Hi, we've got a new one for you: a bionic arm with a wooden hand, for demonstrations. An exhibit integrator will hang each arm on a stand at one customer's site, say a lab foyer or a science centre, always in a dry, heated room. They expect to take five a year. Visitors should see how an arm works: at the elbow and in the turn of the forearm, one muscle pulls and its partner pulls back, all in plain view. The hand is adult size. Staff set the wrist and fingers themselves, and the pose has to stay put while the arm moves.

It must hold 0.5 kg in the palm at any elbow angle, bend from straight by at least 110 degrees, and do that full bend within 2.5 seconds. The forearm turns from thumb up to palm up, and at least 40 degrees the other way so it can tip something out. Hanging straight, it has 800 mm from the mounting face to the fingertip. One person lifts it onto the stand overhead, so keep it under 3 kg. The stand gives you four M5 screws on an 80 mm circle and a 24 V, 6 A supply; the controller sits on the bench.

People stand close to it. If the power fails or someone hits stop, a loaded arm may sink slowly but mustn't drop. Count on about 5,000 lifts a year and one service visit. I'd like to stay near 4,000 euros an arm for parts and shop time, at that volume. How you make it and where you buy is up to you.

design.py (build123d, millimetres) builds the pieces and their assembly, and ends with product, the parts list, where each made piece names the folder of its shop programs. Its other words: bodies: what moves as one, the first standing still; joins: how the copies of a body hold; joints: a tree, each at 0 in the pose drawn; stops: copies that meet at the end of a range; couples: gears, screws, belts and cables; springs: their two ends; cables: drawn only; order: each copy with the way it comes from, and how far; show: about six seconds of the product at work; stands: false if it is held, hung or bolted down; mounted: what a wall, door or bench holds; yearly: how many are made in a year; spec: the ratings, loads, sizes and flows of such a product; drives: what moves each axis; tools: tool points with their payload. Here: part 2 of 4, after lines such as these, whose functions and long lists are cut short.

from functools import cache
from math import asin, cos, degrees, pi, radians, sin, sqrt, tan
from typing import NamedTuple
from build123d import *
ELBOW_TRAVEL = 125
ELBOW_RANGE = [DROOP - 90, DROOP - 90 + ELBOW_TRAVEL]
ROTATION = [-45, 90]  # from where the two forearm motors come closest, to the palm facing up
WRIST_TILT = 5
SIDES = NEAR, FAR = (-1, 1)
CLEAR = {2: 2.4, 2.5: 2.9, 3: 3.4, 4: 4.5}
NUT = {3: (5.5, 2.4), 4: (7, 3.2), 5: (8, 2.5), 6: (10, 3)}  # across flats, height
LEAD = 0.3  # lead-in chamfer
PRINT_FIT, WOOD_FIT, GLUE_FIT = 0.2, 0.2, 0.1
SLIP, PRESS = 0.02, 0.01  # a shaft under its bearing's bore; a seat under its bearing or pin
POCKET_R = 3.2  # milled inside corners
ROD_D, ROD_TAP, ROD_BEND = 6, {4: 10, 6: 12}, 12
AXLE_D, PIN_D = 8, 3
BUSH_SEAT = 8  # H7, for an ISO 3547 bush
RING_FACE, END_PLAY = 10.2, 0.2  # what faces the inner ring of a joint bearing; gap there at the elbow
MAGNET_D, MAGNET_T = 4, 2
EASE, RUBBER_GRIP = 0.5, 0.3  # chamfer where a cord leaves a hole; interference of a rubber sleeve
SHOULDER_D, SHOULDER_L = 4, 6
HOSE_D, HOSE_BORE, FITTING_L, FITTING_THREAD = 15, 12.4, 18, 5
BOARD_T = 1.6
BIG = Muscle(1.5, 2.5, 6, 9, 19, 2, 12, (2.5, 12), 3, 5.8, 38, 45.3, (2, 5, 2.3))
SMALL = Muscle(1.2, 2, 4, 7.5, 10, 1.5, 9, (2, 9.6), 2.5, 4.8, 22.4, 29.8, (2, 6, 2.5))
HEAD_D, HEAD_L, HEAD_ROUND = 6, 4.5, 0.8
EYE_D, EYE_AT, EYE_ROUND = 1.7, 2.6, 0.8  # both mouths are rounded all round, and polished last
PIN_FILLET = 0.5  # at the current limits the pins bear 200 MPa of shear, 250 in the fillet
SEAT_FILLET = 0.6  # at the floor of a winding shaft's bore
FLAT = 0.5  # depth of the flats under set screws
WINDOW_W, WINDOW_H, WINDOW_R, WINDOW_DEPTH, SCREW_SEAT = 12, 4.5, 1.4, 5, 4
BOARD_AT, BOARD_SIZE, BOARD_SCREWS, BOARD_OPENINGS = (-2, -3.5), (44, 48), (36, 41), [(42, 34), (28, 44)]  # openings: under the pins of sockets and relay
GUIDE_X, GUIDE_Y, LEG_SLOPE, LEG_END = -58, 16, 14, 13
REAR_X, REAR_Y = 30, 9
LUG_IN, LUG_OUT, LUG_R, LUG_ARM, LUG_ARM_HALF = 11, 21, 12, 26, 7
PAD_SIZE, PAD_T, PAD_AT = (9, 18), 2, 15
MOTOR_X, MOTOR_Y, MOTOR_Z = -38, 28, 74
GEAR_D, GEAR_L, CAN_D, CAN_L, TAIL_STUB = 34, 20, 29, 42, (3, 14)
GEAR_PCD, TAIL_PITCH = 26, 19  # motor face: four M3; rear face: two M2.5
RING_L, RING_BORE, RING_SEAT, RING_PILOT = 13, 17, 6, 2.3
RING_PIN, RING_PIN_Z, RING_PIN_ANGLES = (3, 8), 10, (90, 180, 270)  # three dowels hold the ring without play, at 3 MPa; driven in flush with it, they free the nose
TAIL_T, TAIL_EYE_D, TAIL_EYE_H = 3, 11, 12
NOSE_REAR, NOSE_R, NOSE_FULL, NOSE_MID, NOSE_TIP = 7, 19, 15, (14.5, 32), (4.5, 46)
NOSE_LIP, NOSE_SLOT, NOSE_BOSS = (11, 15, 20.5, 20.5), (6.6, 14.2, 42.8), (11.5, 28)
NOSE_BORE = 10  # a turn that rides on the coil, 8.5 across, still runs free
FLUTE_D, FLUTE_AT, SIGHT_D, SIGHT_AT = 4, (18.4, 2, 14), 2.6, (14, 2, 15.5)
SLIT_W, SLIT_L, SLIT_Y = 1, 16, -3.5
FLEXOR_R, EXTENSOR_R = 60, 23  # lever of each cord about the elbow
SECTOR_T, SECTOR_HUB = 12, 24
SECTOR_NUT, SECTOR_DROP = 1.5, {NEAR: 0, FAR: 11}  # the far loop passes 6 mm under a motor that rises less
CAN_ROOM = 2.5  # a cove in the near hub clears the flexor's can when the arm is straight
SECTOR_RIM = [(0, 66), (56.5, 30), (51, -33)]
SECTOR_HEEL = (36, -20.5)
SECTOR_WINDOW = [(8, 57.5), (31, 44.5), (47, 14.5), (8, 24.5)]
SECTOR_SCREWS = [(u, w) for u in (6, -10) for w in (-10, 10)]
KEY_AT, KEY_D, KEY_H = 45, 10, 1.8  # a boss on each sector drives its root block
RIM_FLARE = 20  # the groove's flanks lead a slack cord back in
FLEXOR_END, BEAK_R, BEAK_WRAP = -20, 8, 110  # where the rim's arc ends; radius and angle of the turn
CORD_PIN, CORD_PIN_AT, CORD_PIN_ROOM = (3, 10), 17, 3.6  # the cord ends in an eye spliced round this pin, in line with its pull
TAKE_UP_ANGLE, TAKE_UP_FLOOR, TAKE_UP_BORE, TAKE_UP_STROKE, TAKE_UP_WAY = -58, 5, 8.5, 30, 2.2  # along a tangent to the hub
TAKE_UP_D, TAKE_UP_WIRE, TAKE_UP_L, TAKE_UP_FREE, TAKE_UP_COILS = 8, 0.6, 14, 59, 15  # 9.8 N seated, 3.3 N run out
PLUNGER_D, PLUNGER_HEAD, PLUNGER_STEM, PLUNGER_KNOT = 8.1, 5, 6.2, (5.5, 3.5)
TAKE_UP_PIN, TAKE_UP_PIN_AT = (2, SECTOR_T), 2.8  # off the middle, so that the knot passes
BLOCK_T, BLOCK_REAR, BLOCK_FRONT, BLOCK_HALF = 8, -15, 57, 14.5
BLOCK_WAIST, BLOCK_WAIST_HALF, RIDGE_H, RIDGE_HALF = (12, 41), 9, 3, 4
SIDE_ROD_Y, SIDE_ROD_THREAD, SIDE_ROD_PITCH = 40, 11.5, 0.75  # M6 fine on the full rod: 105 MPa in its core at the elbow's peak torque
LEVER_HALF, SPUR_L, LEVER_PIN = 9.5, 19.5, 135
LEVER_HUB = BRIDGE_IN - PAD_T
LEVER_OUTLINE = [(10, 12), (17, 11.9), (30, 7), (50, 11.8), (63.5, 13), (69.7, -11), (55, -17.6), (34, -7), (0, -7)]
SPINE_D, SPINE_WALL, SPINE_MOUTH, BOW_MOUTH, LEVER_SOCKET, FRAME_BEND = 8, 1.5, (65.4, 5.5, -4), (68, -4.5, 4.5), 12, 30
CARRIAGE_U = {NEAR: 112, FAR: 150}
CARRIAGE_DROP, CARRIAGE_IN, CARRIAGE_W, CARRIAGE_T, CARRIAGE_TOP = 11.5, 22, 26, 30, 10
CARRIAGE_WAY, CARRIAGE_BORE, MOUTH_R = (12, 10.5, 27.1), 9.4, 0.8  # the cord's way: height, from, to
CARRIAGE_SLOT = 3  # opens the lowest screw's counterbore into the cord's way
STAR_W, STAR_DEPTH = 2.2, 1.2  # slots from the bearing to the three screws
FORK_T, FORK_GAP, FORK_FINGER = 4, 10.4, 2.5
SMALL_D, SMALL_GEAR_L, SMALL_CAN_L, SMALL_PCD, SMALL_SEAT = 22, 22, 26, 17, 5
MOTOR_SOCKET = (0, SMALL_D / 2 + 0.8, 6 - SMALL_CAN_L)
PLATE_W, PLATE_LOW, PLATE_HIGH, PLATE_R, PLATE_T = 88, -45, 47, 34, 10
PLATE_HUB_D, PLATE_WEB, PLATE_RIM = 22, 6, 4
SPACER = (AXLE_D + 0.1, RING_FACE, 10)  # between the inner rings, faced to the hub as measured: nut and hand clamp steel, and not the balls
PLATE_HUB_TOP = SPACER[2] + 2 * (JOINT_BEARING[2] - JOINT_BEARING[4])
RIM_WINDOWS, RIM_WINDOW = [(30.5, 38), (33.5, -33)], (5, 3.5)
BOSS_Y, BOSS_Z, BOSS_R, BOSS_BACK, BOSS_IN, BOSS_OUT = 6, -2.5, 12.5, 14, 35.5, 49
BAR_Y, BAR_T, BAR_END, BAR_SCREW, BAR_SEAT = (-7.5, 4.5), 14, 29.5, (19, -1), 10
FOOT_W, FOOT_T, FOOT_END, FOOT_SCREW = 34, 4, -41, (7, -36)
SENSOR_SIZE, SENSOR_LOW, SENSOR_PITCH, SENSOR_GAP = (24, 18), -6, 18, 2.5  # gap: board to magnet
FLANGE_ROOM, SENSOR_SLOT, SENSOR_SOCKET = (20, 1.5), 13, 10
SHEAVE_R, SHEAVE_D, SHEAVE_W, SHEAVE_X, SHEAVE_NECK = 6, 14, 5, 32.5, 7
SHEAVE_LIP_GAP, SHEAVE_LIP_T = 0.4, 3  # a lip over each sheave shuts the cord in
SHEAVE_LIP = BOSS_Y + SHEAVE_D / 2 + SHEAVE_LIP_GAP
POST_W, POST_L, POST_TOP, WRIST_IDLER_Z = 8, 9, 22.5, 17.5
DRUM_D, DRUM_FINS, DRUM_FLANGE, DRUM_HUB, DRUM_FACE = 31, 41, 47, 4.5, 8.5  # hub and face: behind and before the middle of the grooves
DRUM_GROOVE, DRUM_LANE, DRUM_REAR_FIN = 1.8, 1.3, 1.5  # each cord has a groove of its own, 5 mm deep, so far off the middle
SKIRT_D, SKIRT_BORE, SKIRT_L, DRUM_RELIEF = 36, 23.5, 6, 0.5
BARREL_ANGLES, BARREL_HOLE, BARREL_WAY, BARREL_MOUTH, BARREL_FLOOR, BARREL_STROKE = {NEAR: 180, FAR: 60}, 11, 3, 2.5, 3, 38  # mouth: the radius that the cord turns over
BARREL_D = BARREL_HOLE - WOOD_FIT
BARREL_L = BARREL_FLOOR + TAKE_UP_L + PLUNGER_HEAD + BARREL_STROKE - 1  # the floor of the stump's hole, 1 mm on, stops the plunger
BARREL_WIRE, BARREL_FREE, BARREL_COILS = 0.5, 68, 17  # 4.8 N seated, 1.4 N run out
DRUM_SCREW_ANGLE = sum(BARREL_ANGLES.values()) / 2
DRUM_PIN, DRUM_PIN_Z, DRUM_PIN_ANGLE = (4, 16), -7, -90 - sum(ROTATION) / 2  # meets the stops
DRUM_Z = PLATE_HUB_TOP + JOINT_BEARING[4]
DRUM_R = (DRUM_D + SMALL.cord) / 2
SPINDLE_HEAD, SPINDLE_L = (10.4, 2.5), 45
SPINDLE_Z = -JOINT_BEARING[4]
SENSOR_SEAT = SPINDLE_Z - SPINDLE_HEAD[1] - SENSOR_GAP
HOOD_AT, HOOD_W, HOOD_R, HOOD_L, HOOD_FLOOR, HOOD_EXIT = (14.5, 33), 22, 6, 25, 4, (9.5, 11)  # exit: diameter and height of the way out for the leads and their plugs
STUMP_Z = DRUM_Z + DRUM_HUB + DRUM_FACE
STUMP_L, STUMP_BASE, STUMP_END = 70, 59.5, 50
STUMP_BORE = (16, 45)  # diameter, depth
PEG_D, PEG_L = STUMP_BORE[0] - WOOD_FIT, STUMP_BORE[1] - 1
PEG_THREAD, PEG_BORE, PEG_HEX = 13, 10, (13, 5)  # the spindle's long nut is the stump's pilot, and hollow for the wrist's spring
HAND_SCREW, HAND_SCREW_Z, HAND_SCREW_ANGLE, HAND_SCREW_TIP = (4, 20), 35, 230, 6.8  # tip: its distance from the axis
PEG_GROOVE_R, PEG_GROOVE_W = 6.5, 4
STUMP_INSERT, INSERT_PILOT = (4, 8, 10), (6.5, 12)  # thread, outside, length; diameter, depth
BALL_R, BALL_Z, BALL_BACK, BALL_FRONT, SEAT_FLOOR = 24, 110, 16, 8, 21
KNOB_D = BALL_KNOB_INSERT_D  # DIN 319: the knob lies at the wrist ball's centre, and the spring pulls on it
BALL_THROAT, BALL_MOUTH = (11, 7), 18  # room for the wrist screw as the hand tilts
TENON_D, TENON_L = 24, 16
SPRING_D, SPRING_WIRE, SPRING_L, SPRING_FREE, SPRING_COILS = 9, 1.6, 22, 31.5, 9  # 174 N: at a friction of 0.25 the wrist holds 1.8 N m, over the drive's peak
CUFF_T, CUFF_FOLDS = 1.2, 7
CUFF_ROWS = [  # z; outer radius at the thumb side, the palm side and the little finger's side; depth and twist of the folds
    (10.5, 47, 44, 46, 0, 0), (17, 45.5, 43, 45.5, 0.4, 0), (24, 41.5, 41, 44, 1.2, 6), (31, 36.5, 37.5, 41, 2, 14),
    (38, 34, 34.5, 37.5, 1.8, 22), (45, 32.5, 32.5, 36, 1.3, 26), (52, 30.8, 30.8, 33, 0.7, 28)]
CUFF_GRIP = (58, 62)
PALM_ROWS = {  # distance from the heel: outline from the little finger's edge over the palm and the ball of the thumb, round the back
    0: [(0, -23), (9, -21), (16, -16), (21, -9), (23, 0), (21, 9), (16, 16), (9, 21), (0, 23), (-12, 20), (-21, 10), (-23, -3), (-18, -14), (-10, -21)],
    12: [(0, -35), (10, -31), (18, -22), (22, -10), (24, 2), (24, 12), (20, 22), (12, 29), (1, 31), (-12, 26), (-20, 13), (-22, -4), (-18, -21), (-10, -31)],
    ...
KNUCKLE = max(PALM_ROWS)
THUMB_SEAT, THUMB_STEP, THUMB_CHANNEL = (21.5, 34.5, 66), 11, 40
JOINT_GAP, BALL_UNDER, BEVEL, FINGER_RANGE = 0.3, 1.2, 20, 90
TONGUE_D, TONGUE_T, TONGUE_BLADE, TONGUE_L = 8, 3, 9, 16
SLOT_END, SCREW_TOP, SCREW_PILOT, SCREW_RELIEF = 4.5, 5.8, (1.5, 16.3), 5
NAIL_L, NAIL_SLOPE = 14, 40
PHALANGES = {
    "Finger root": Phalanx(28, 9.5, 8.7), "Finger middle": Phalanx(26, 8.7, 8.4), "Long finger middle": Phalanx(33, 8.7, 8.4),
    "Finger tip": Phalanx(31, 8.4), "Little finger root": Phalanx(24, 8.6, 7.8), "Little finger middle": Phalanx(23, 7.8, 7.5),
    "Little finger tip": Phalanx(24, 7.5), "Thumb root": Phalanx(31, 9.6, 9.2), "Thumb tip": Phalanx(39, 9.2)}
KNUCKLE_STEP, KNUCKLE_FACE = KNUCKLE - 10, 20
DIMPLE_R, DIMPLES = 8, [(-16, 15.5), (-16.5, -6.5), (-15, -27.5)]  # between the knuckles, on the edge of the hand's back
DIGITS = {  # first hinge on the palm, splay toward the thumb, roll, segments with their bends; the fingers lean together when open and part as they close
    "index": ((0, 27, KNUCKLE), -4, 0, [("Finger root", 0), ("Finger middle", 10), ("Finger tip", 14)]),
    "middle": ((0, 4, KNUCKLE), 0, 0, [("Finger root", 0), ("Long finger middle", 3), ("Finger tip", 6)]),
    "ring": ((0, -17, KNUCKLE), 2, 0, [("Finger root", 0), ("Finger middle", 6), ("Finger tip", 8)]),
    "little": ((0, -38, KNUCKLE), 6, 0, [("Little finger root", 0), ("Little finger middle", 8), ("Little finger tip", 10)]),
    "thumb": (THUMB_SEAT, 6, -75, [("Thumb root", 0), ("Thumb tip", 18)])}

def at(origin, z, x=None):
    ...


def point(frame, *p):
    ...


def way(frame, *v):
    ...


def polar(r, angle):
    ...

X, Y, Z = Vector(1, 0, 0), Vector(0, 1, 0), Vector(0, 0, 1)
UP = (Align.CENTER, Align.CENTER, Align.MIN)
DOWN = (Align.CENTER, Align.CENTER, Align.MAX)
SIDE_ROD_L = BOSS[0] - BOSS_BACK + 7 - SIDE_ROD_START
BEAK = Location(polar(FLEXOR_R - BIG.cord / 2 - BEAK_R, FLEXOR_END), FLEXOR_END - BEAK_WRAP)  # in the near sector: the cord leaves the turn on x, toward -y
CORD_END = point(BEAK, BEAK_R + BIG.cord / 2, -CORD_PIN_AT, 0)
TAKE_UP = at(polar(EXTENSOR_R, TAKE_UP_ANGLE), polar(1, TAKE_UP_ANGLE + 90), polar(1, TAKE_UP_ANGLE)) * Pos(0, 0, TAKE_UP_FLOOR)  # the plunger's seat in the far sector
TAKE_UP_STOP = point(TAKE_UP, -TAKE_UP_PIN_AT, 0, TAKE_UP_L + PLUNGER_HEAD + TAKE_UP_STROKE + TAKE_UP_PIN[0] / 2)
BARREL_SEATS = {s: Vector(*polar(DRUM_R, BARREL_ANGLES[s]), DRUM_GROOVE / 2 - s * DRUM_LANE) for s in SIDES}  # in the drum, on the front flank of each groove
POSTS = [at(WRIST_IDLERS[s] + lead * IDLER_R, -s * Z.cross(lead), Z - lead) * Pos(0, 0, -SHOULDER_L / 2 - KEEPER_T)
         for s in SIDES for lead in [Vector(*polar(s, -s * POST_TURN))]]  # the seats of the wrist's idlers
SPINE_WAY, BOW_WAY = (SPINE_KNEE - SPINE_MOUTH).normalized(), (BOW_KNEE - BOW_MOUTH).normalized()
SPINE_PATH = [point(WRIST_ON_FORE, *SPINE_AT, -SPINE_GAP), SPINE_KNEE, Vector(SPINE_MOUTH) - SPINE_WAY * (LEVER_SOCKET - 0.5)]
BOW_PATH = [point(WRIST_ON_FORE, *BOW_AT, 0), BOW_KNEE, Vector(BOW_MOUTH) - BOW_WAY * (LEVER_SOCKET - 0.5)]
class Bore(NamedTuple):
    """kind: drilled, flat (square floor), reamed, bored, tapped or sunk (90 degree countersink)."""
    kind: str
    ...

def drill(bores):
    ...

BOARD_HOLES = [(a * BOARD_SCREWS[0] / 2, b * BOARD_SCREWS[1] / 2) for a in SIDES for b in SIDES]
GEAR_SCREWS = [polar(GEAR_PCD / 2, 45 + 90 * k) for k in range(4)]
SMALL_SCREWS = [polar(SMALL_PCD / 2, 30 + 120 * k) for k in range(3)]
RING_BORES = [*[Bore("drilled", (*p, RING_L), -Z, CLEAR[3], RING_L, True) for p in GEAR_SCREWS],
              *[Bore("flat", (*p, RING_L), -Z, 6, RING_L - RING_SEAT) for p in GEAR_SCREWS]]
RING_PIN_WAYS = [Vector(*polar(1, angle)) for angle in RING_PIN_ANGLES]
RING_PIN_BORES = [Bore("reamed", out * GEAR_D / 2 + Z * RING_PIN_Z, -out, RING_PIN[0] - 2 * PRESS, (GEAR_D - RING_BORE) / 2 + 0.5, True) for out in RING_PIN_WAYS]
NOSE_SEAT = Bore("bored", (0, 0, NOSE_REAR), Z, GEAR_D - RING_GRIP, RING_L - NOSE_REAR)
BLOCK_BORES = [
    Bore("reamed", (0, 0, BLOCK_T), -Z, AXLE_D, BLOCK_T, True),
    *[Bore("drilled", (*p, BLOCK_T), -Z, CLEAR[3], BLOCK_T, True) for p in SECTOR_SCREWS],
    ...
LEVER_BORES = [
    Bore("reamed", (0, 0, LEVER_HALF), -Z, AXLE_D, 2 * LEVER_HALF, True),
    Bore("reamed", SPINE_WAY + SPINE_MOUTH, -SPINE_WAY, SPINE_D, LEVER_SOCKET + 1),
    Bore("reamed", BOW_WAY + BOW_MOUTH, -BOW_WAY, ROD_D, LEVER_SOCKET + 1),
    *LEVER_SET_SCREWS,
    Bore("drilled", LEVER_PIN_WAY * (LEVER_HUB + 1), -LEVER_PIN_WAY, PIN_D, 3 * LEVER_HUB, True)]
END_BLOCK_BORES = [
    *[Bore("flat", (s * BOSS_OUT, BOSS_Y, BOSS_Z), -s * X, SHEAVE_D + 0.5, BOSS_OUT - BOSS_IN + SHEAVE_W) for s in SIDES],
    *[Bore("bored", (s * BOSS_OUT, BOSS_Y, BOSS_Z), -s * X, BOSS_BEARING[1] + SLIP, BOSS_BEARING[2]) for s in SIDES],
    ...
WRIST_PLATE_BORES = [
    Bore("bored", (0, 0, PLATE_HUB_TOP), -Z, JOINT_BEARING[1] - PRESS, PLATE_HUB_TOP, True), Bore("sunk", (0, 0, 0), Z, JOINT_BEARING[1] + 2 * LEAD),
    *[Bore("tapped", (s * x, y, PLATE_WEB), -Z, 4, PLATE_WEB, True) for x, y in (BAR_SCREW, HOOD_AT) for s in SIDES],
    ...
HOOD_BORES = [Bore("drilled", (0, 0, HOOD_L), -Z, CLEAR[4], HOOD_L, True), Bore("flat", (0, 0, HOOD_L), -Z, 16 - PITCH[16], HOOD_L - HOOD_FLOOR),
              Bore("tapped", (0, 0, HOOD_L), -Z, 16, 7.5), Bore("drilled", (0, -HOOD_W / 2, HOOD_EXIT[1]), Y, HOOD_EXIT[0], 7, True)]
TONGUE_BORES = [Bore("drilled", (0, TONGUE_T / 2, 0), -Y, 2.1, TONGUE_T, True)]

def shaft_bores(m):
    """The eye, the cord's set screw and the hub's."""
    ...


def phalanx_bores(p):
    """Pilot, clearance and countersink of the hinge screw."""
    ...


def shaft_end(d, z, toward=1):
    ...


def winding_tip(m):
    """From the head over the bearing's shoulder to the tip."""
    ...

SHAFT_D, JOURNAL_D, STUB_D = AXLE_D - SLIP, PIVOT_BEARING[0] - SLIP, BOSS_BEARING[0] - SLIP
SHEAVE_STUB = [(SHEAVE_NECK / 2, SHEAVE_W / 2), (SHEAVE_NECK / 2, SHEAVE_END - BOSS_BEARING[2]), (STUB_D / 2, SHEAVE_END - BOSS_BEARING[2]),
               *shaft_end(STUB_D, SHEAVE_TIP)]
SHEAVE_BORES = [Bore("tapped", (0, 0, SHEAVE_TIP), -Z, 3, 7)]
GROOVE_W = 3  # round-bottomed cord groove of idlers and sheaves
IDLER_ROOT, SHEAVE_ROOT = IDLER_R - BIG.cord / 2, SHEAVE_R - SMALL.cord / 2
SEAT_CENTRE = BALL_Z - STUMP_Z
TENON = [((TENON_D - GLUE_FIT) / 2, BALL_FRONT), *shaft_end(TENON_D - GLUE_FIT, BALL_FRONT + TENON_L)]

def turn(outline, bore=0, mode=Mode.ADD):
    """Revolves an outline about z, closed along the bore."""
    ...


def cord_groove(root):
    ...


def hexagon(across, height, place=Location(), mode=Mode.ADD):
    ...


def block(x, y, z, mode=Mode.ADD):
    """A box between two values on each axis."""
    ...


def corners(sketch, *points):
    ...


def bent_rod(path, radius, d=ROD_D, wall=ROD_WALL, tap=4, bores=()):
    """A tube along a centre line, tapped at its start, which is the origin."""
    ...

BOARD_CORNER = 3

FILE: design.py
@cache
def make_interface_board():
    with BuildPart() as board:
        with BuildSketch():
            RectangleRounded(*BOARD_SIZE, BOARD_CORNER)
            with Locations(*BOARD_HOLES):
                Circle(CLEAR[2.5] / 2, mode=Mode.SUBTRACT)
        extrude(amount=BOARD_T)
    return board.part


# ---------------------------------------------------------------- muscles: z along the shaft from the gearhead's face
def bush_seat(start, along, length):
    """One reamed bore takes both bushes of a slide, so that they lie in line."""
    return [Bore("reamed", start, along, BUSH_SEAT, length, True), Bore("sunk", along * length + start, -along, BUSH_SEAT + 2 * LEAD)]


def nose_seats(side):
    return [Bore("reamed", (0, 0, NOSE_TIP[1]), -Z, BIG.bearing[1] + SLIP, NOSE_TIP[1] - NOSE_SLOT[2], True),
            *bush_seat((-side * NOSE_GUIDE[0], NOSE_BOSS[1] / 2, NOSE_GUIDE[1]), -Y, NOSE_BOSS[1]),
            *[Bore("reamed", Z * RING_PIN_Z - out * side * NOSE_R, out * side, RING_PIN[0], NOSE_R - GEAR_D / 2 + 0.5, True) for out in RING_PIN_WAYS]]


NOSE_GUIDE = (GUIDE_Y - MOTOR_Y, MOTOR_X - GUIDE_X)  # the front guide rod in the flexor's nose
CARRIAGE_SEATS = [Bore("reamed", (0, 0, CARRIAGE_T), -Z, SMALL.bearing[1] + SLIP, CARRIAGE_T - CARRIAGE_WAY[2], True),
                  *bush_seat((CARRIAGE_W / 2, CARRIAGE_DROP, SIDE_ROD_Y - CARRIAGE_IN), -X, CARRIAGE_W)]


@cache
def make_flexor_nose():
    lip_w, lip_l, lip_h, lip_at = NOSE_LIP
    slot_w, slot_from, slot_to = NOSE_SLOT
    with BuildPart() as nose:
        with BuildSketch(Plane.YZ):
            with BuildLine():
                Polyline(NOSE_TIP, (0, NOSE_TIP[1]), (0, NOSE_REAR), (NOSE_R, NOSE_REAR), (NOSE_R, NOSE_FULL))
                ThreePointArc((NOSE_R, NOSE_FULL), NOSE_MID, NOSE_TIP)
            make_face()
        revolve(axis=Axis.Z)
        fillet(nose.edges().filter_by(GeomType.CIRCLE).sort_by(Axis.Z)[-1], 3)
        with BuildSketch(Plane.XZ):  # lips round the cord's way
            with Locations((0, lip_at)):
                RectangleRounded(lip_w, lip_l, 3)
        extrude(amount=lip_h, both=True)
        with BuildSketch(Plane.XZ):
            with Locations(NOSE_GUIDE):
                Circle(NOSE_BOSS[0] / 2)
        extrude(amount=NOSE_BOSS[1] / 2, both=True)
        with BuildSketch(Plane.XZ):  # a needle reaches the shaft's eye straight through this slot
            with Locations((0, (slot_from + slot_to) / 2)):
                RectangleRounded(slot_w, slot_to - slot_from, 1.5)
        extrude(amount=lip_h, both=True, mode=Mode.SUBTRACT)
        block((0, NOSE_R), (SLIT_Y - SLIT_W / 2, SLIT_Y + SLIT_W / 2), (NOSE_REAR, NOSE_REAR + SLIT_L), Mode.SUBTRACT)
        drill([NOSE_SEAT, Bore("flat", (0, 0, 0), Z, BIG.hub_d + 2, slot_from + 2), Bore("flat", (0, 0, 0), Z, NOSE_BORE, slot_to), *nose_seats(NEAR),
               *[Bore("flat", (NOSE_GUIDE[0], s * NOSE_BOSS[1] / 2, NOSE_GUIDE[1]), s * Y, NOSE_BOSS[0], NOSE_R) for s in SIDES],
               Bore("flat", FLUTE_AT, Z, FLUTE_D, NOSE_R), Bore("drilled", SIGHT_AT, X, SIGHT_D, NOSE_R)])
    return nose.part


@cache
def make_extensor_nose():
    with BuildPart() as nose:
        add(make_flexor_nose())
        mirror(about=Plane.YZ, mode=Mode.REPLACE)
    return nose.part


@cache
def make_motor_ring():
    with BuildPart() as ring:
        turn([(GEAR_D / 2, 0), *shaft_end(GEAR_D, RING_L)], RING_BORE)
        Cylinder(BIG.pilot_d / 2, RING_PILOT, align=UP, mode=Mode.SUBTRACT)
        drill(RING_BORES + RING_PIN_BORES)
    return ring.part


@cache
def make_tail_guide():
    eye = (MOTOR_Y - REAR_Y, REAR_X - (MOTOR_X + GEAR_L + CAN_L))
    with BuildPart() as guide:
        Cylinder(CAN_D / 2, TAIL_T, align=UP)
        chamfer(guide.edges().sort_by(Axis.Z)[-1], 0.8)
        block((0, eye[0]), (-TAIL_EYE_H / 2, TAIL_EYE_H / 2), (0, TAIL_T))
        for width, mode in ((TAIL_EYE_D, Mode.ADD), (ROD_D + 2 * PRINT_FIT, Mode.SUBTRACT)):  # a hook, so that the motor draws out to the rear
            with BuildSketch(Plane.XZ):
                with Locations(eye):
                    Circle(width / 2)
                    Rectangle(width, eye[1], align=(Align.CENTER, Align.MAX))
            extrude(amount=TAIL_EYE_H / 2, both=True, mode=mode)
        drill([Bore("drilled", (0, 0, 0), Z, TAIL_STUB[0] + 2, TAIL_T),
               *[Bore("drilled", (0, s * TAIL_PITCH / 2, 0), Z, CLEAR[2.5], TAIL_T) for s in SIDES]])
    return guide.part


def winding_shaft(m):
    with BuildPart() as shaft:
        with BuildSketch(Plane.YZ) as half:
            roots, rim = [(m.pin / 2, m.hub[1]), (m.pin / 2, m.head[0])], (HEAD_D / 2, m.head[0])
            Polygon((0, m.hub[0]), (m.hub_d / 2, m.hub[0]), (m.hub_d / 2, m.hub[1]), *roots, rim, *winding_tip(m), (0, m.tip), align=None)
            fillet(corners(half, *roots), PIN_FILLET)
            fillet(corners(half, rim), HEAD_ROUND)
        revolve(axis=Axis.Z)
        drill([Bore("bored", (0, 0, m.hub[0]), Z, m.stub_d + SLIP, m.stub_l + SEAT_FILLET - m.hub[0])])
        fillet(shaft.edges().filter_by(GeomType.CIRCLE).sort_by_distance((m.stub_d / 2, 0, m.stub_l + SEAT_FILLET))[0], SEAT_FILLET)
        drill(shaft_bores(m)[:1])
        fillet(shaft.edges().filter_by(GeomType.BSPLINE), EYE_ROUND)
        drill(shaft_bores(m)[1:])
    return shaft.part


@cache
def make_elbow_winding_shaft():
    return winding_shaft(BIG)


@cache
def make_forearm_winding_shaft():
    return winding_shaft(SMALL)


def carriage(side):
    middle = CARRIAGE_U[side] + side * radians(sum(ROTATION) / 2) * DRUM_R / 2  # of its travel
    spine = Vector(SPINE_MOUTH) + SPINE_WAY * ((middle - SPINE_MOUTH[0]) / SPINE_WAY.X)
    fork_y, fork_z, top = spine.Y + CARRIAGE_DROP, side * spine.Z - CARRIAGE_IN, CARRIAGE_DROP + CARRIAGE_TOP
    way_h, way_from, way_to = CARRIAGE_WAY
    with BuildPart() as body:
        with BuildSketch() as tab:
            Circle(CARRIAGE_W / 2)
            Rectangle(CARRIAGE_W, top, align=(Align.CENTER, Align.MIN))
            fillet(tab.vertices().group_by(Axis.Y)[-1], 2)
        extrude(amount=CARRIAGE_T)
        fillet(body.edges().group_by(Axis.Z)[-1], 1)
        with BuildSketch(Plane.YZ):  # the cord's way, with rounded mouths
            with Locations((0, (way_from + way_to) / 2)):
                RectangleRounded(way_h, way_to - way_from, 2)
        extrude(amount=CARRIAGE_W, both=True, mode=Mode.SUBTRACT)
        fillet(body.edges(Select.NEW), MOUTH_R)
        block((-CARRIAGE_SLOT / 2, CARRIAGE_SLOT / 2), (-SMALL_PCD / 2, 0), (way_from, way_to), Mode.SUBTRACT)
        with BuildSketch(Plane.YZ):  # the fork rides on the spine and keeps the motor level
            Polygon((SMALL_D / 2 + 0.6, 0), (SMALL_D / 2 + 0.6, fork_z), (top, fork_z), (top, 0), align=None)
            with Locations((fork_y, fork_z + 2)):
                RectangleRounded(FORK_GAP + 2 * FORK_FINGER, 11, 2)
            with Locations((fork_y, fork_z - 5)):
                SlotCenterToCenter(10, FORK_GAP, rotation=90, mode=Mode.SUBTRACT)
        extrude(amount=FORK_T / 2, both=True)
        with BuildSketch(Plane.XY.offset(CARRIAGE_T)):
            for p in SMALL_SCREWS:
                SlotCenterPoint(Vector(p) / 2, p, STAR_W)
        extrude(amount=-STAR_DEPTH, mode=Mode.SUBTRACT)
        drill([Bore("bored", (0, 0, 0), Z, SMALL.pilot_d + PRINT_FIT, way_from + 2), Bore("flat", (0, 0, 0), Z, CARRIAGE_BORE, way_to), *CARRIAGE_SEATS,
               *[Bore("drilled", (*p, 0), Z, CLEAR[2], SMALL_SEAT) for p in SMALL_SCREWS],
               *[Bore("flat", (*p, SMALL_SEAT), Z, 4.2, CARRIAGE_T) for p in SMALL_SCREWS]])
    return body.part


@cache
def make_near_carriage():
    return carriage(NEAR)


@cache
def make_far_carriage():
    return carriage(FAR)


# ---------------------------------------------------------------- forearm
def flexor_way():
    """The flared groove in the near sector's rim, and its turn round the beak to the cord's pin"""
    root, depth, pin = FLEXOR_R - BIG.cord / 2, 10, (BEAK_R + BIG.cord / 2, -CORD_PIN_AT)
    mouth = GROOVE_W / 2 + depth * tan(radians(RIM_FLARE))
    with BuildSketch(Plane.YZ) as groove:
        Polygon((-root, GROOVE_W / 2), (-root - depth, mouth), (-root - depth, -mouth), (-root, -GROOVE_W / 2), align=None)
    revolve(groove.sketch, Axis.Z, 180, mode=Mode.SUBTRACT)
    with BuildSketch(Plane(BEAK)) as beak:
        Polygon((0, 0), (BEAK_R, 0), (pin[0] - CORD_PIN_ROOM, pin[1]), (3 * BEAK_R, pin[1]), (3 * BEAK_R, 3 * BEAK_R), polar(3 * BEAK_R, BEAK_WRAP), align=None)
        Circle(BEAK_R, mode=Mode.SUBTRACT)
        with Locations(pin):
            Circle(CORD_PIN_ROOM)
    extrude(beak.sketch, amount=GROOVE_W / 2, both=True, mode=Mode.SUBTRACT)
    drill([Bore("bored", CORD_END + Z * SECTOR_T / 2, -Z, CORD_PIN[0] + GLUE_FIT, CORD_PIN[1] + 0.5)])
    with Locations((-MOTOR_Z - radians(ELBOW_RANGE[0]) * FLEXOR_R / 2, 0, 0)):
        Cylinder(CAN_D / 2 + CAN_ROOM, 2 * SECTOR_HUB, rotation=(90, 0, 0), mode=Mode.SUBTRACT)


def extensor_way():
    """The groove round the far sector's hub, which leads over a rounded lip into the take-up's bore"""
    root = EXTENSOR_R - BIG.cord / 2
    lip = (root + TAKE_UP_WAY, 0)
    with BuildSketch(Plane.XY.rotated((0, 0, TAKE_UP_ANGLE))) as groove:
        Polygon((0, 0), polar(FLEXOR_R, -140), (FLEXOR_R / 2, -FLEXOR_R), (FLEXOR_R / 2, 0), lip, (lip[0], TAKE_UP_FLOOR + 1), (root, TAKE_UP_FLOOR + 1), (root, 0), align=None)
        fillet(corners(groove, lip), TAKE_UP_FLOOR - 1)
        Circle(root, mode=Mode.SUBTRACT)
    extrude(groove.sketch, amount=GROOVE_W / 2, both=True, mode=Mode.SUBTRACT)
    drill([Bore("flat", TAKE_UP.position, way(TAKE_UP, Z), TAKE_UP_BORE, FLEXOR_R), Bore("bored", TAKE_UP_STOP - Z * SECTOR_T / 2, Z, TAKE_UP_PIN[0] + GLUE_FIT, SECTOR_T)])


def cord_sector(side):
    rim, window = ([(x, y - SECTOR_DROP[side]), *rest] for (x, y), *rest in (SECTOR_RIM, SECTOR_WINDOW))
    with BuildPart() as sector:
        with BuildSketch() as outline:
            with BuildLine():
                ThreePointArc(*rim)
                Polyline(rim[2], SECTOR_HEEL, (0, -SECTOR_HUB))
                ThreePointArc((0, -SECTOR_HUB), (-SECTOR_HUB, 0), (0, SECTOR_HUB))
                Line((0, SECTOR_HUB), rim[0])
            make_face()
            for corner, radius in ((rim[0], 13), (rim[2], 5), (SECTOR_HEEL, 8), ((0, SECTOR_HUB), 3), ((0, -SECTOR_HUB), 12)):
                fillet(corners(outline, corner), radius)
            with BuildLine():
                ThreePointArc(*window[:3])
                Polyline(*window[2:], window[0])
            make_face(mode=Mode.SUBTRACT)
            for corner, radius in ((window[0], 4), (window[2], 8), (window[3], 3)):
                fillet(corners(outline, corner), radius)
        extrude(amount=SECTOR_T / 2, both=True)
        fillet(sector.edges().group_by(Axis.Z)[0] + sector.edges().group_by(Axis.Z)[-1], 1.5)
        with Locations(at((KEY_AT, 0, side * SECTOR_T / 2), side * Z)):
            Cylinder(KEY_D / 2, KEY_H, align=UP)
        with Locations(at((0, 0, -side * SECTOR_T / 2), -side * Z)):  # faces the elbow bearing's inner ring
            Cylinder(RING_FACE / 2, MOTOR_Y - SECTOR_T / 2 - LUG_OUT - END_PLAY, align=UP)
        (flexor_way if side == NEAR else extensor_way)()
        drill([Bore("drilled", (*p, -SECTOR_T), Z, d, 2 * SECTOR_T) for p, d in (((0, 0), AXLE_D + PRINT_FIT), *[(p, CLEAR[3]) for p in SECTOR_SCREWS])])
        for p in SECTOR_SCREWS:
            hexagon(NUT[3][0] + PRINT_FIT, SECTOR_T, at((*p, -side * SECTOR_NUT), -side * Z, X), Mode.SUBTRACT)
    return sector.part


@cache
def make_flexor_sector():
    return cord_sector(NEAR)


@cache
def make_extensor_sector():
    return cord_sector(FAR)


PLUNGER_OUTLINE = [*shaft_end(PLUNGER_STEM, 0, -1), (PLUNGER_STEM / 2, TAKE_UP_L), (PLUNGER_D / 2, TAKE_UP_L), (PLUNGER_D / 2, TAKE_UP_L + PLUNGER_HEAD)]
PLUNGER_BORES = [Bore("drilled", (0, 0, 0), Z, TAKE_UP_WAY, TAKE_UP_L + PLUNGER_HEAD - PLUNGER_KNOT[1], True), Bore("sunk", (0, 0, 0), Z, TAKE_UP_WAY + EASE),
                 Bore("flat", (0, 0, TAKE_UP_L + PLUNGER_HEAD), -Z, *PLUNGER_KNOT)]


@cache
def make_cord_plunger():
    with BuildPart() as plunger:
        turn(PLUNGER_OUTLINE)
        drill(PLUNGER_BORES)
    return plunger.part


def make_plunger_spring():
    return make_ring(TAKE_UP_D - 2 * TAKE_UP_WIRE, TAKE_UP_D, TAKE_UP_L)


@cache
def make_root_block():
    with BuildPart() as root:
        with BuildSketch():
            with Locations((BLOCK_REAR, 0)):
                RectangleRounded(BLOCK_FRONT - BLOCK_REAR, 2 * BLOCK_HALF, 1, align=(Align.MIN, Align.CENTER))
            with Locations(*[(sum(BLOCK_WAIST) / 2, s * (BLOCK_WAIST_HALF + BLOCK_HALF)) for s in SIDES]):
                RectangleRounded(BLOCK_WAIST[1] - BLOCK_WAIST[0], 2 * BLOCK_HALF, POCKET_R, mode=Mode.SUBTRACT)
        extrude(amount=BLOCK_T)
        with BuildSketch(Plane.YZ.offset(BLOCK_WAIST[0])):  # ridge over the rod's socket
            with Locations((0, BLOCK_T)):
                Trapezoid(2 * (RIDGE_HALF + RIDGE_H), RIDGE_H, 45, align=(Align.CENTER, Align.MIN))
        extrude(amount=BLOCK_FRONT - BLOCK_WAIST[0])
        drill(BLOCK_BORES)
    return root.part


@cache
def make_root_lever():
    spurs = (-90, 180 - ELBOW_TRAVEL)  # they meet the pads with the arm straight and fully bent
    with BuildPart() as lever:
        with BuildSketch() as outline:
            Polygon(*LEVER_OUTLINE[::-1], align=None)
            Circle(LEVER_HUB)
            for angle in spurs:
                Rectangle(SPUR_L, 2 * LEVER_HUB, align=(Align.MIN, Align.CENTER), rotation=angle)
            fillet(corners(outline, (LEVER_HUB, -LEVER_HUB), LEVER_OUTLINE[2], LEVER_OUTLINE[-2]), 5.5)
        extrude(amount=LEVER_HALF, both=True)
        drill(LEVER_BORES)
    return lever.part


@cache
def make_side_rod():
    with BuildPart() as rod:
        turn([*shaft_end(ROD_D, 0, -1), *shaft_end(ROD_D, SIDE_ROD_L)])
    return rod.part


@cache
def make_spine():
    return bent_rod(SPINE_PATH, FRAME_BEND, SPINE_D, SPINE_WALL, 6)


@cache
def make_bow():
    return bent_rod(BOW_PATH, FRAME_BEND)


SHEAVE_FLOOR, SENSOR_BAY = BOSS_Z - SHEAVE_D / 2 - 0.5, SENSOR_SIZE[0] + 1
SENSOR_ROOMS = [(SENSOR_BAY, -FLANGE_ROOM[0] / 2, FLANGE_ROOM[1]), (SENSOR_SLOT, -SENSOR_SLOT / 2, -SENSOR_SEAT)]  # for the bearing's flange; for magnet and chip

@cache
def make_end_block():
    with BuildPart() as end:
        with BuildSketch(Plane.YZ):  # the bosses' outline, with its back square to the rods
            with Locations(Location((BOSS_Y, BOSS_Z), -WRIST_TILT)):
                Circle(BOSS_R)
                Polygon((-BOSS_R, 0), (-BOSS_R, 3 - BOSS_BACK), (3 - BOSS_R, -BOSS_BACK), (BOSS_R - 7, -BOSS_BACK), (BOSS_R, 7 - BOSS_BACK), (BOSS_R, 0), align=None)
        extrude(amount=BOSS_OUT, both=True)
        Box(2 * BOSS_IN, BOSS_OUT, BOSS_OUT, mode=Mode.SUBTRACT)
        with BuildSketch():  # the bar between them, with its face on the wrist plate, and the lips over the sheaves
            with Locations((0, BAR_Y[0])):
                Rectangle(2 * BOSS_IN, SHEAVE_LIP + SHEAVE_LIP_T - BAR_Y[0], align=(Align.CENTER, Align.MIN))
            with Locations((0, BAR_Y[1])):
                RectangleRounded(2 * BOSS_IN, SHEAVE_LIP - BAR_Y[1], POCKET_R, align=(Align.CENTER, Align.MIN), mode=Mode.SUBTRACT)
                Rectangle(2 * BAR_END, 2 * BOSS_R, align=(Align.CENTER, Align.MIN), mode=Mode.SUBTRACT)
        extrude(amount=-BAR_T)
        for s in SIDES:  # slots for the sheaves
            block((s * BAR_END, s * BOSS_IN), (-BOSS_OUT, SHEAVE_LIP - POCKET_R), (SHEAVE_FLOOR, 0), Mode.SUBTRACT)
        with BuildSketch() as foot:
            with Locations((0, FOOT_END)):
                RectangleRounded(FOOT_W, -FOOT_END, 5, align=(Align.CENTER, Align.MIN))
            Rectangle(2 * BAR_END, -BAR_Y[0], align=(Align.CENTER, Align.MAX))
            fillet(corners(foot, *[(s * FOOT_W / 2, BAR_Y[0]) for s in SIDES]), POCKET_R)
        extrude(amount=-FOOT_T)
        for width, low, depth in SENSOR_ROOMS:
            with BuildSketch():
                with Locations((0, low)):
                    RectangleRounded(width, 2 * SENSOR_SIZE[1], POCKET_R, align=(Align.CENTER, Align.MIN))
            extrude(amount=-depth, mode=Mode.SUBTRACT)
        block((-SENSOR_BAY / 2, SENSOR_BAY / 2), BAR_Y, (-BAR_T, SENSOR_SEAT), Mode.SUBTRACT)  # the sensor board is fitted from behind
        drill(END_BLOCK_BORES)
    return end.part


@cache
def make_sheave():
    with BuildPart() as sheave:
        turn([(SHEAVE_D / 2, -SHEAVE_W / 2), (SHEAVE_D / 2, SHEAVE_W / 2), *SHEAVE_STUB])
        cord_groove(SHEAVE_ROOT)
        drill(SHEAVE_BORES)
    return sheave.part


@cache
def make_wrist_plate():
    with BuildPart() as plate:
        with BuildSketch():
            with Locations((0, PLATE_LOW)):
                RectangleRounded(PLATE_W, PLATE_HIGH - PLATE_LOW, PLATE_R, align=(Align.CENTER, Align.MIN))
            with Locations(*[(s * (BAR_END + 15), BOSS_Y) for s in SIDES]):  # notches for the bosses
                RectangleRounded(30, 2 * BOSS_R + 1.4, POCKET_R, mode=Mode.SUBTRACT)
        extrude(amount=PLATE_T)
        with BuildSketch(Plane.XY.offset(PLATE_WEB)):  # dished under the cuff
            with Locations((0, PLATE_LOW + PLATE_RIM)):
                RectangleRounded(PLATE_W - 2 * PLATE_RIM, PLATE_HIGH - PLATE_LOW - 2 * PLATE_RIM, PLATE_R - PLATE_RIM, align=(Align.CENTER, Align.MIN))
        extrude(amount=PLATE_T, mode=Mode.SUBTRACT)
        for x, y in RIM_WINDOWS:
            for s in SIDES:
                with BuildSketch(Plane.YZ.offset(s * x)):
                    with Locations((y, PLATE_WEB / 2)):
                        RectangleRounded(*RIM_WINDOW, WINDOW_R)
                extrude(amount=s * PLATE_T, mode=Mode.SUBTRACT)
        Cylinder(PLATE_HUB_D / 2, PLATE_HUB_TOP, align=UP)
        with Locations(*[at((post.position.X, post.position.Y, PLATE_WEB), Z, way(post, Z)) for post in POSTS]):  # idler posts
            Box(POST_L, POST_W, POST_TOP - PLATE_WEB, align=(Align.MAX, Align.CENTER, Align.MIN))
        drill(WRIST_PLATE_BORES)
    return plate.part


@cache
def make_hose_hood():
    with BuildPart() as hood:
        with BuildSketch():
            RectangleRounded(HOOD_W, HOOD_W, HOOD_R)
        extrude(amount=HOOD_L)
        drill(HOOD_BORES)
    return hood.part


SPINDLE_OUTLINE = [(SPINDLE_HEAD[0] / 2, -SPINDLE_HEAD[1]), (SPINDLE_HEAD[0] / 2, 0), (SHAFT_D / 2, 0), *shaft_end(SHAFT_D, SPINDLE_L)]
SPINDLE_FLAT = [DRUM_Z + DRUM_HUB - SPINDLE_Z + s * 3 for s in SIDES]
SPINDLE_THREAD = STUMP_Z - SPINDLE_Z - 1  # M8 from here to the tip
SPINDLE_BORES = [Bore("flat", (0, 0, -SPINDLE_HEAD[1]), Z, MAGNET_D + 0.1, MAGNET_T)]


@cache
def make_spindle():
    with BuildPart() as spindle:
        turn(SPINDLE_OUTLINE)
        block((-AXLE_D, AXLE_D), (AXLE_D / 2 - FLAT, AXLE_D), SPINDLE_FLAT, Mode.SUBTRACT)
        drill(SPINDLE_BORES)
    return spindle.part


def make_bearing_spacer():
    return make_ring(*SPACER)


PEG_FLANK = [(r, HAND_SCREW_Z + HAND_SCREW[0] / 4 + r - HAND_SCREW_TIP) for r in (PEG_GROOVE_R, PEG_D / 2)]  # along the screw's cone
PEG_GROOVE_Z = PEG_FLANK[0][1] - PEG_GROOVE_W
PEG_BORES = [Bore("flat", (0, 0, PEG_L), -Z, PEG_BORE, PEG_L - PEG_THREAD), Bore("tapped", (0, 0, 0), Z, AXLE_D, PEG_THREAD, True)]


@cache
def make_spindle_nut():  # its groove runs all round, so it may tighten at any angle
    across, height = PEG_HEX
    with BuildPart() as nut:
        turn([(PEG_D / 2, 0), (PEG_D / 2, PEG_GROOVE_Z), (PEG_GROOVE_R, PEG_GROOVE_Z), *PEG_FLANK, *shaft_end(PEG_D, PEG_L - height)])
        hexagon(across, height, Pos(0, 0, PEG_L - height))
        drill(PEG_BORES)
    return nut.part


DRUM_BACK, DRUM_PIN_WAY, DRUM_SCREW_WAY = -DRUM_HUB - SKIRT_L, Vector(*polar(1, DRUM_PIN_ANGLE)), Vector(*polar(1, DRUM_SCREW_ANGLE))
DRUM_GROOVES = [(s * DRUM_LANE - DRUM_GROOVE / 2, s * DRUM_LANE + DRUM_GROOVE / 2) for s in SIDES]
DRUM_STEPS = DRUM_GROOVES[0][0] - DRUM_REAR_FIN, DRUM_GROOVES[1][1]
DRUM_OUTLINE = [(SKIRT_D / 2, DRUM_BACK), (SKIRT_D / 2, DRUM_STEPS[0]), (DRUM_FINS / 2, DRUM_STEPS[0]), (DRUM_FINS / 2, DRUM_STEPS[1]),
                (DRUM_FLANGE / 2, DRUM_STEPS[1]), (DRUM_FLANGE / 2, DRUM_FACE)]
DRUM_BORES = [Bore("flat", (0, 0, DRUM_BACK), Z, SKIRT_BORE, SKIRT_L), Bore("reamed", (0, 0, -DRUM_HUB), Z, AXLE_D, DRUM_HUB + DRUM_FACE, True)]
DRUM_FACE_BORES = [Bore("bored", (p.X, p.Y, DRUM_FACE), -Z, BARREL_D - 3 * PRESS, DRUM_FACE - p.Z) for p in BARREL_SEATS.values()]
DRUM_RIM_BORES = [Bore("flat", DRUM_SCREW_WAY * DRUM_FINS / 2, -DRUM_SCREW_WAY, 4.2, (DRUM_FINS - DRUM_D) / 2),  # between the cords' ends
                  Bore("tapped", DRUM_SCREW_WAY * DRUM_D / 2, -DRUM_SCREW_WAY, 4, DRUM_D / 2 - 1, True, True),
                  Bore("reamed", DRUM_PIN_WAY * SKIRT_D / 2 + Z * DRUM_PIN_Z, -DRUM_PIN_WAY, DRUM_PIN[0] - 2 * PRESS, (SKIRT_D - SKIRT_BORE) / 2 + 0.5, True)]


@cache
def make_drum():
    with BuildPart() as drum:
        turn(DRUM_OUTLINE)
        for groove in DRUM_GROOVES:
            turn([(DRUM_FINS / 2, z) for z in groove], DRUM_D, Mode.SUBTRACT)
        turn([(SKIRT_BORE / 2, -DRUM_HUB), (SKIRT_BORE / 2, DRUM_RELIEF - DRUM_HUB)], RING_FACE, Mode.SUBTRACT)  # leaves a boss for the inner ring
        drill(DRUM_BORES + DRUM_FACE_BORES + DRUM_RIM_BORES)
    return drum.part


BARREL_OUTLINE = [*shaft_end(BARREL_D, 0, -1), *shaft_end(BARREL_D, BARREL_L)]
BARREL_BORES = [Bore("drilled", (0, 0, 0), Z, BARREL_WAY, BARREL_FLOOR, True), Bore("flat", (0, 0, BARREL_L), -Z, TAKE_UP_BORE, BARREL_L - BARREL_FLOOR),
                Bore("sunk", (0, 0, BARREL_L), -Z, TAKE_UP_BORE + 2 * LEAD)]


@cache
def make_take_up_barrel():
    with BuildPart() as barrel:
        turn(BARREL_OUTLINE)
        drill(BARREL_BORES)
        fillet(barrel.edges().group_by(Axis.Z)[0].sort_by(SortBy.RADIUS)[0], BARREL_MOUTH)
    return barrel.part


def make_barrel_spring():
    return make_ring(TAKE_UP_D - 2 * BARREL_WIRE, TAKE_UP_D, TAKE_UP_L)


# ---------------------------------------------------------------- hand
def closed_curve(points, z):
    return Face(Wire([Edge.make_spline([Vector(*p, z) for p in points], periodic=True, parameters=list(range(len(points) + 1)))]))


def stump_r(z):
    return (STUMP_BASE + (STUMP_END - STUMP_BASE) * (z - STUMP_Z) / STUMP_L) / 2


def cuff_form(inset):
    """The cuff's outside, or with its thickness as inset the former that it is stretched over."""
    rows = CUFF_ROWS + [(z, *[stump_r(z) + CUFF_T + 0.1] * 3, 0, 0) for z in CUFF_GRIP]
    sections = []
    for z, high, side, low, depth, twist in rows:
        angles = [k * 60 / CUFF_FOLDS for k in range(6 * CUFF_FOLDS)]
        plain = [side + ((high if a < 180 else low) - side) * sin(radians(a)) ** 2 for a in angles]
        folds = [depth * (0.7 * cos(radians(CUFF_FOLDS * (a - twist))) + 0.3 * cos(radians(11 * (a + twist)))) for a in angles]
        sections.append(closed_curve([polar(r + fold - inset, a) for r, fold, a in zip(plain, folds, angles)], z))
    return sections


@cache
def make_cuff():
    with BuildPart() as cuff:
        loft(cuff_form(0))
        loft(cuff_form(CUFF_T), mode=Mode.SUBTRACT)
    return cuff.part


HAND_SCREW_WAY = Vector(*polar(1, HAND_SCREW_ANGLE))
INSERT_MOUTH = HAND_SCREW_WAY * stump_r(STUMP_Z + HAND_SCREW_Z - STUMP_INSERT[1] / 2) + Z * HAND_SCREW_Z
STUMP_BORES = [Bore("drilled", (0, 0, STUMP_L), -Z, CLEAR[4], STUMP_L - STUMP_BORE[1], True), Bore("flat", (0, 0, 0), Z, *STUMP_BORE),
               Bore("sunk", (0, 0, 0), Z, STUMP_BORE[0] + 2 * EASE)]
STUMP_DOWELS = [bore for p in BARREL_SEATS.values() for bore in (
    Bore("flat", (p.X, p.Y, 0), Z, BARREL_HOLE, p.Z + BARREL_L + 1 - DRUM_FACE), Bore("sunk", (p.X, p.Y, 0), Z, BARREL_HOLE + 2 * EASE))]
STUMP_SIDE_BORES = [Bore("flat", INSERT_MOUTH, -HAND_SCREW_WAY, *INSERT_PILOT), Bore("drilled", INSERT_MOUTH, -HAND_SCREW_WAY, HAND_SCREW[0] + WOOD_FIT, HAND_SCREW[1] + 1, True)]


def ball_band(low, high, centre=0):
    """Half the section of the wrist's sphere between two heights."""
    with BuildSketch(Plane.XZ) as band:
        with Locations((0, centre)):
            Circle(BALL_R)
        with Locations((0, centre + low)):
            Rectangle(BALL_R + 1, high - low, align=Align.MIN, mode=Mode.INTERSECT)
    return band.sketch


@cache
def make_stump():
    with BuildPart() as stump:
        Cone(STUMP_BASE / 2, STUMP_END / 2, STUMP_L, align=UP)
        revolve(ball_band(-SEAT_FLOOR, 0, SEAT_CENTRE), Axis.Z, mode=Mode.SUBTRACT)
        drill(STUMP_BORES + STUMP_DOWELS + STUMP_SIDE_BORES)
    return stump.part


BALL_FUNNEL = [(BALL_MOUTH / 2, -BALL_BACK), (BALL_THROAT[0] / 2, -BALL_THROAT[1])]
KNOB_WAY = [(KNOB_D / 2, 0), (KNOB_D / 2 + LEAD, 2), (KNOB_D / 2 + LEAD, BALL_FRONT + TENON_L)]


@cache
def make_wrist_ball():
    with BuildPart() as ball:
        revolve(ball_band(-BALL_BACK, BALL_FRONT), Axis.Z)
        turn(TENON)
        turn([*BALL_FUNNEL, (BALL_THROAT[0] / 2, 0), *KNOB_WAY], mode=Mode.SUBTRACT)
        Sphere(KNOB_D / 2, mode=Mode.SUBTRACT)
    return ball.part


def knuckle_socket(place, r, channel=0):
    """The socket for a segment of radius r, with the channel that it folds into."""
    with Locations(place):
        Sphere(r - BALL_UNDER + JOINT_GAP, mode=Mode.SUBTRACT)
        if channel:
            Cylinder(r + JOINT_GAP, channel, rotation=(0, 90, 0), align=UP, mode=Mode.SUBTRACT)


def tongue_bore(place):
    return Bore("flat", place.position, -way(place, Z), TONGUE_D + GLUE_FIT, TONGUE_L + JOINT_GAP)


DIGIT_ROOTS = {name: Pos(*seat) * Rot(-splay, 0, 0) * Rot(0, 0, roll) for name, (seat, splay, roll, _) in DIGITS.items()}
ROOT_R = {name: PHALANGES[digit[3][0][0]].r for name, digit in DIGITS.items()}
SPLAYED = [name for name, (_, splay, roll, _) in DIGITS.items() if splay and not roll]
PALM_BORES = [Bore("flat", (0, 0, 0), Z, TENON_D, TENON_L + 0.5), *[tongue_bore(place) for place in DIGIT_ROOTS.values()]]
KNUCKLE_FACES = [Bore("flat", point(DIGIT_ROOTS[name], Z), -way(DIGIT_ROOTS[name], Z), KNUCKLE_FACE, 1) for name in SPLAYED]  # a square face for each leaning finger


@cache
def make_palm():
    with BuildPart() as palm:
        loft([closed_curve(outline, z) for z, outline in PALM_ROWS.items()])
        with Locations(Pos(0, *THUMB_SEAT[1:]) * Rot(-DIGITS["thumb"][1], 0, 0)):
            block((THUMB_STEP, KNUCKLE), (-KNUCKLE, KNUCKLE), (0, KNUCKLE), Mode.SUBTRACT)
        block((0, KNUCKLE), (-KNUCKLE, KNUCKLE), (KNUCKLE_STEP, KNUCKLE + 1), Mode.SUBTRACT)
        with Locations(*[(*p, KNUCKLE + DIMPLE_R / 2) for p in DIMPLES]):
            Sphere(DIMPLE_R, mode=Mode.SUBTRACT)
        for name, r in ROOT_R.items():
            knuckle_socket(DIGIT_ROOTS[name], r, THUMB_CHANNEL if name == "thumb" else 0)
        drill(PALM_BORES + KNUCKLE_FACES)
    return palm.part


def phalanx_outline(p):
    """Half the turned section: a ball, the body and, on a tip, its rounded end."""
    with BuildSketch(Plane.XZ) as half:
        with BuildLine():
            ball = p.r - BALL_UNDER
            RadiusArc((0, -ball), (ball, 0), -ball)
            if p.next_r:
                Polyline((ball, 0), (p.r, 0), (p.r, p.length), (0, p.length))
            else:
                Polyline((ball, 0), (p.r, 0), (p.r, p.length / 2), (p.end_r, p.length - p.end_r))
                RadiusArc((p.end_r, p.length - p.end_r), (0, p.length), -p.end_r)
            Line((0, p.length), (0, -ball))
        make_face()
    return half.sketch


def bevel_wedge(p):
    """What the palm side loses beside the ball."""
    with BuildPart() as wedge:
        with BuildSketch(Plane.XZ):
            Polygon((0, 0), (2 * p.r, 0), polar(2 * p.r, BEVEL), align=None)
        extrude(amount=p.r + 1, both=True)
        Sphere(p.r - BALL_UNDER, mode=Mode.SUBTRACT)
    return wedge.part


def phalanx(name, pad=False):
    p = PHALANGES[name]
    with BuildPart() as segment:
        revolve(phalanx_outline(p), Axis.Z)
        add(bevel_wedge(p), mode=Mode.SUBTRACT)
        block((-p.r, p.r), (-TONGUE_T / 2, TONGUE_T / 2), (-p.r, SLOT_END), Mode.SUBTRACT)
        if p.next_r:
            knuckle_socket(Pos(0, 0, p.length), p.next_r, p.r + 1)
            drill([tongue_bore(Pos(0, 0, p.length))])
        if pad:  # the thumb's pad slopes up to its nail
            with Locations(Pos(p.r, 0, p.length - NAIL_L) * Rot(0, -NAIL_SLOPE, 0)):
                Box(p.r * 2, p.r * 3, p.length * 2, align=(Align.MIN, Align.CENTER, Align.CENTER), mode=Mode.SUBTRACT)
        drill(phalanx_bores(p))
    return segment.part


@cache
def make_finger_root():
    return phalanx("Finger root")


@cache
def make_finger_middle():
    return phalanx("Finger middle")


@cache
def make_long_finger_middle():
    return phalanx("Long finger middle")


@cache
def make_finger_tip():
    return phalanx("Finger tip")


@cache
def make_little_finger_root():
    return phalanx("Little finger root")


@cache
def make_little_finger_middle():
    return phalanx("Little finger middle")


@cache
def make_little_finger_tip():
    return phalanx("Little finger tip")


@cache
def make_thumb_root():
    return phalanx("Thumb root")


@cache
def make_thumb_tip():
    return phalanx("Thumb tip", pad=True)


@cache
def make_tongue():
    with BuildPart() as tongue:
        with Locations((0, 0, -TONGUE_L)):
            Cylinder(TONGUE_D / 2, TONGUE_L + TONGUE_D / 2, align=UP)
        for s in SIDES:
            block((-TONGUE_D, TONGUE_D), (s * TONGUE_T / 2, s * TONGUE_D), (-TONGUE_BLADE, TONGUE_D), Mode.SUBTRACT)
        with BuildSketch(Plane.XZ):
            Rectangle(2 * TONGUE_D, TONGUE_D, align=(Align.CENTER, Align.MIN))
            Circle(TONGUE_D / 2, mode=Mode.SUBTRACT)
        extrude(amount=TONGUE_D, both=True, mode=Mode.SUBTRACT)
        drill(TONGUE_BORES)
    return tongue.part


# ---------------------------------------------------------------- bought parts
@cache
def make_screw(head, d, length):
    """head: cap (ISO 4762), button (ISO 7380), sunk (ISO 10642), set (ISO 4026), cone (ISO 4027), pan (tapping) or wood."""
    key = {2: 1.5, 2.2: 1.5, 2.5: 2, 3: 2.5, 4: 3, 5: 4, 6: 5}[d] * (1 if head == "cap" else 0.6 if head in ("set", "cone") else 0.8)
    top = {"cap": [(d / 2, 0), (r := {2: 1.9, 2.5: 2.25, 3: 2.75, 4: 3.5, 5: 4.25}.get(d, d), 0), (r, 0.9 * d), (r - 0.1 * d, d)],
           "button": [(d / 2, 0), (0.95 * d, 0), (0.95 * d, 0.1 * d), (0.75 * d, 0.35 * d), (0.42 * d, 0.55 * d)],
           "pan": [(d / 2, 0), (0.95 * d, 0), (0.95 * d, 0.48 * d), (0.64 * d, 0.83 * d)],
           "sunk": [(d / 2, -0.62 * d), (1.12 * d, 0)], "wood": [(d / 2, -d / 2), (d, 0)]}.get(head, [(d / 2, 0)])
    end = 0.25 * d if head == "cone" else 0.12 * d
    tip = [(0.1 * d, -length), (d / 2, d - length)] if head in ("wood", "pan") else [(d / 2 - end, -length), (d / 2, end - length)]
    with BuildPart() as screw:
        turn(tip + top)
        if head in ("wood", "pan"):
            with Locations(*[Pos(0, 0, top[-1][1]) * Rot(0, 0, a) for a in (0, 90)]):
                Box(d, 0.25 * d, 0.7 * d, mode=Mode.SUBTRACT)
        else:
            hexagon(key, -0.45 * d, Pos(0, 0, top[-1][1]), Mode.SUBTRACT)
    return screw.part


@cache
def make_shoulder_screw():
    with BuildPart() as screw:
        turn([*shaft_end(3, -7, -1), (1.5, -1.5), (1.1, -1.5), (1.1, 0), (SHOULDER_D / 2, 0), (SHOULDER_D / 2, SHOULDER_L), (3.5, SHOULDER_L), *shaft_end(7, SHOULDER_L + 3)])
        hexagon(2, -1.5, Pos(0, 0, SHOULDER_L + 3), Mode.SUBTRACT)
    return screw.part


@cache
def make_nut(d, dome=False):
    across, height = NUT[d]
    with BuildPart() as nut:
        hexagon(across, height)
        turn([(across / 2 - 0.1, 0), (0.6 * across, 0.2 * height), (0.6 * across, 0.8 * height), (across / 2 - 0.1, height)], mode=Mode.INTERSECT)
        if dome:
            Cylinder(3.3, 4.7, align=UP)
            with Locations((0, 0, 4.7)):
                Sphere(3.3)
        Cylinder(d / 2, 6 if dome else height, align=UP, mode=Mode.SUBTRACT)
    return nut.part


@cache
def make_ring(bore, d, length):
    """Washers, bushes, pins, magnets and the room of a coil spring."""
    with BuildPart() as ring:
        turn([(d / 2, 0), (d / 2, length)], bore)
    return ring.part


@cache
def make_dowel(d, length):
    with BuildPart() as dowel:
        Cylinder(d / 2, length, align=UP)
        chamfer(dowel.edges().filter_by(GeomType.CIRCLE), d / 10)
    return dowel.part


@cache
def make_stop_pad():
    with BuildPart() as pad:
        Box(*PAD_SIZE, PAD_T, align=UP)
    return pad.part


def make_wrist_spring():
    return make_ring(SPRING_D - 2 * SPRING_WIRE, SPRING_D, SPRING_L)


def make_inner_ring(bore, d, width, *_):
    return make_ring(bore, bore + 0.32 * (d - bore), width)


@cache
def make_outer_ring(bore, d, width, flange=0, flange_t=0):
    with BuildPart() as ring:
        turn([(d / 2, 0), *shaft_end(d, width)], bore + 0.32 * (d - bore) + 0.3)
        if flange:
            turn([(flange / 2, 0), (flange / 2, flange_t)], d - 1)
        with Locations((0, 0, 0), (0, 0, width)):  # the shields lie below the faces
            Cylinder(d / 2 - 0.12 * (d - bore), 0.4, mode=Mode.SUBTRACT)
    return ring.part


@cache
def make_gearhead(m):
    d, length, screws, size = (GEAR_D, GEAR_L, GEAR_SCREWS, 3) if m is BIG else (SMALL_D, SMALL_GEAR_L, SMALL_SCREWS, 2)
    with BuildPart() as gearhead:
        turn([*shaft_end(d, -length, -1), *shaft_end(d, 0), (m.pilot_d / 2, 0), *shaft_end(m.pilot_d, m.pilot_l)])
        drill([Bore("flat", (0, 0, m.pilot_l), -Z, m.stub_d + 0.04, m.pilot_l + 8), *[Bore("flat", (*p, 0), -Z, size, 2 * size) for p in screws]])
    return gearhead.part


@cache
def make_output_shaft(m):
    with BuildPart() as shaft:
        turn([(m.stub_d / 2, -8), *shaft_end(m.stub_d, m.stub_l)])
        block((-m.stub_d, m.stub_d), (m.stub_d / 2 - FLAT, m.stub_d), (m.hub[0], m.stub_l), Mode.SUBTRACT)
    return shaft.part


@cache
def make_elbow_motor():
    with BuildPart() as motor:
        turn([*shaft_end(TAIL_STUB[0], -CAN_L - TAIL_STUB[1], -1), (TAIL_STUB[0] / 2, -CAN_L), *shaft_end(CAN_D, -CAN_L, -1), (CAN_D / 2, 0)])
        drill([Bore("flat", (0, s * TAIL_PITCH / 2, -CAN_L), Z, 2.5, 4.5) for s in SIDES])
    return motor.part


@cache
def make_forearm_motor():
    with BuildPart() as motor:
        turn([(1, -SMALL_CAN_L - 1), (1, -SMALL_CAN_L), *shaft_end(SMALL_D, -SMALL_CAN_L, -1), (SMALL_D / 2, 0)])
        with Locations(*[(*polar(8, a), -SMALL_CAN_L) for a in (200, 275)]):  # terminals
            Cylinder(1, 1.5, align=DOWN)
        with Locations(MOTOR_SOCKET):  # JST SH 6, open toward the gearhead
            Box(8, 4.4, 4.5, align=DOWN)
            with Locations((0, 0.8)):
                Box(7, 2, 3, align=DOWN, mode=Mode.SUBTRACT)
    return motor.part


@cache
def make_hose_fitting():
    with BuildPart() as fitting:
        turn([*shaft_end(16, -FITTING_THREAD, -1), (8, 0), (8.5, 0), (8.5, 9), (9.3, 10), *shaft_end(18.6, FITTING_L)])
        hexagon(19, 3.5)
        with Locations(*[at((s * 9, 0, FITTING_L - 4.2), Y) for s in SIDES]):  # ears and screws of the saddle clamp
            Cylinder(3.2, 9)
            Cylinder(2.4, 12)
        turn([(HOSE_D / 2 + 0.1, FITTING_L - 12), (HOSE_D / 2 + 0.1, FITTING_L)], HOSE_BORE, Mode.SUBTRACT)  # the clamp grips the hose on this spigot
        drill([Bore("flat", (0, 0, FITTING_L), -Z, 11, FITTING_L + FITTING_THREAD)])
    return fitting.part
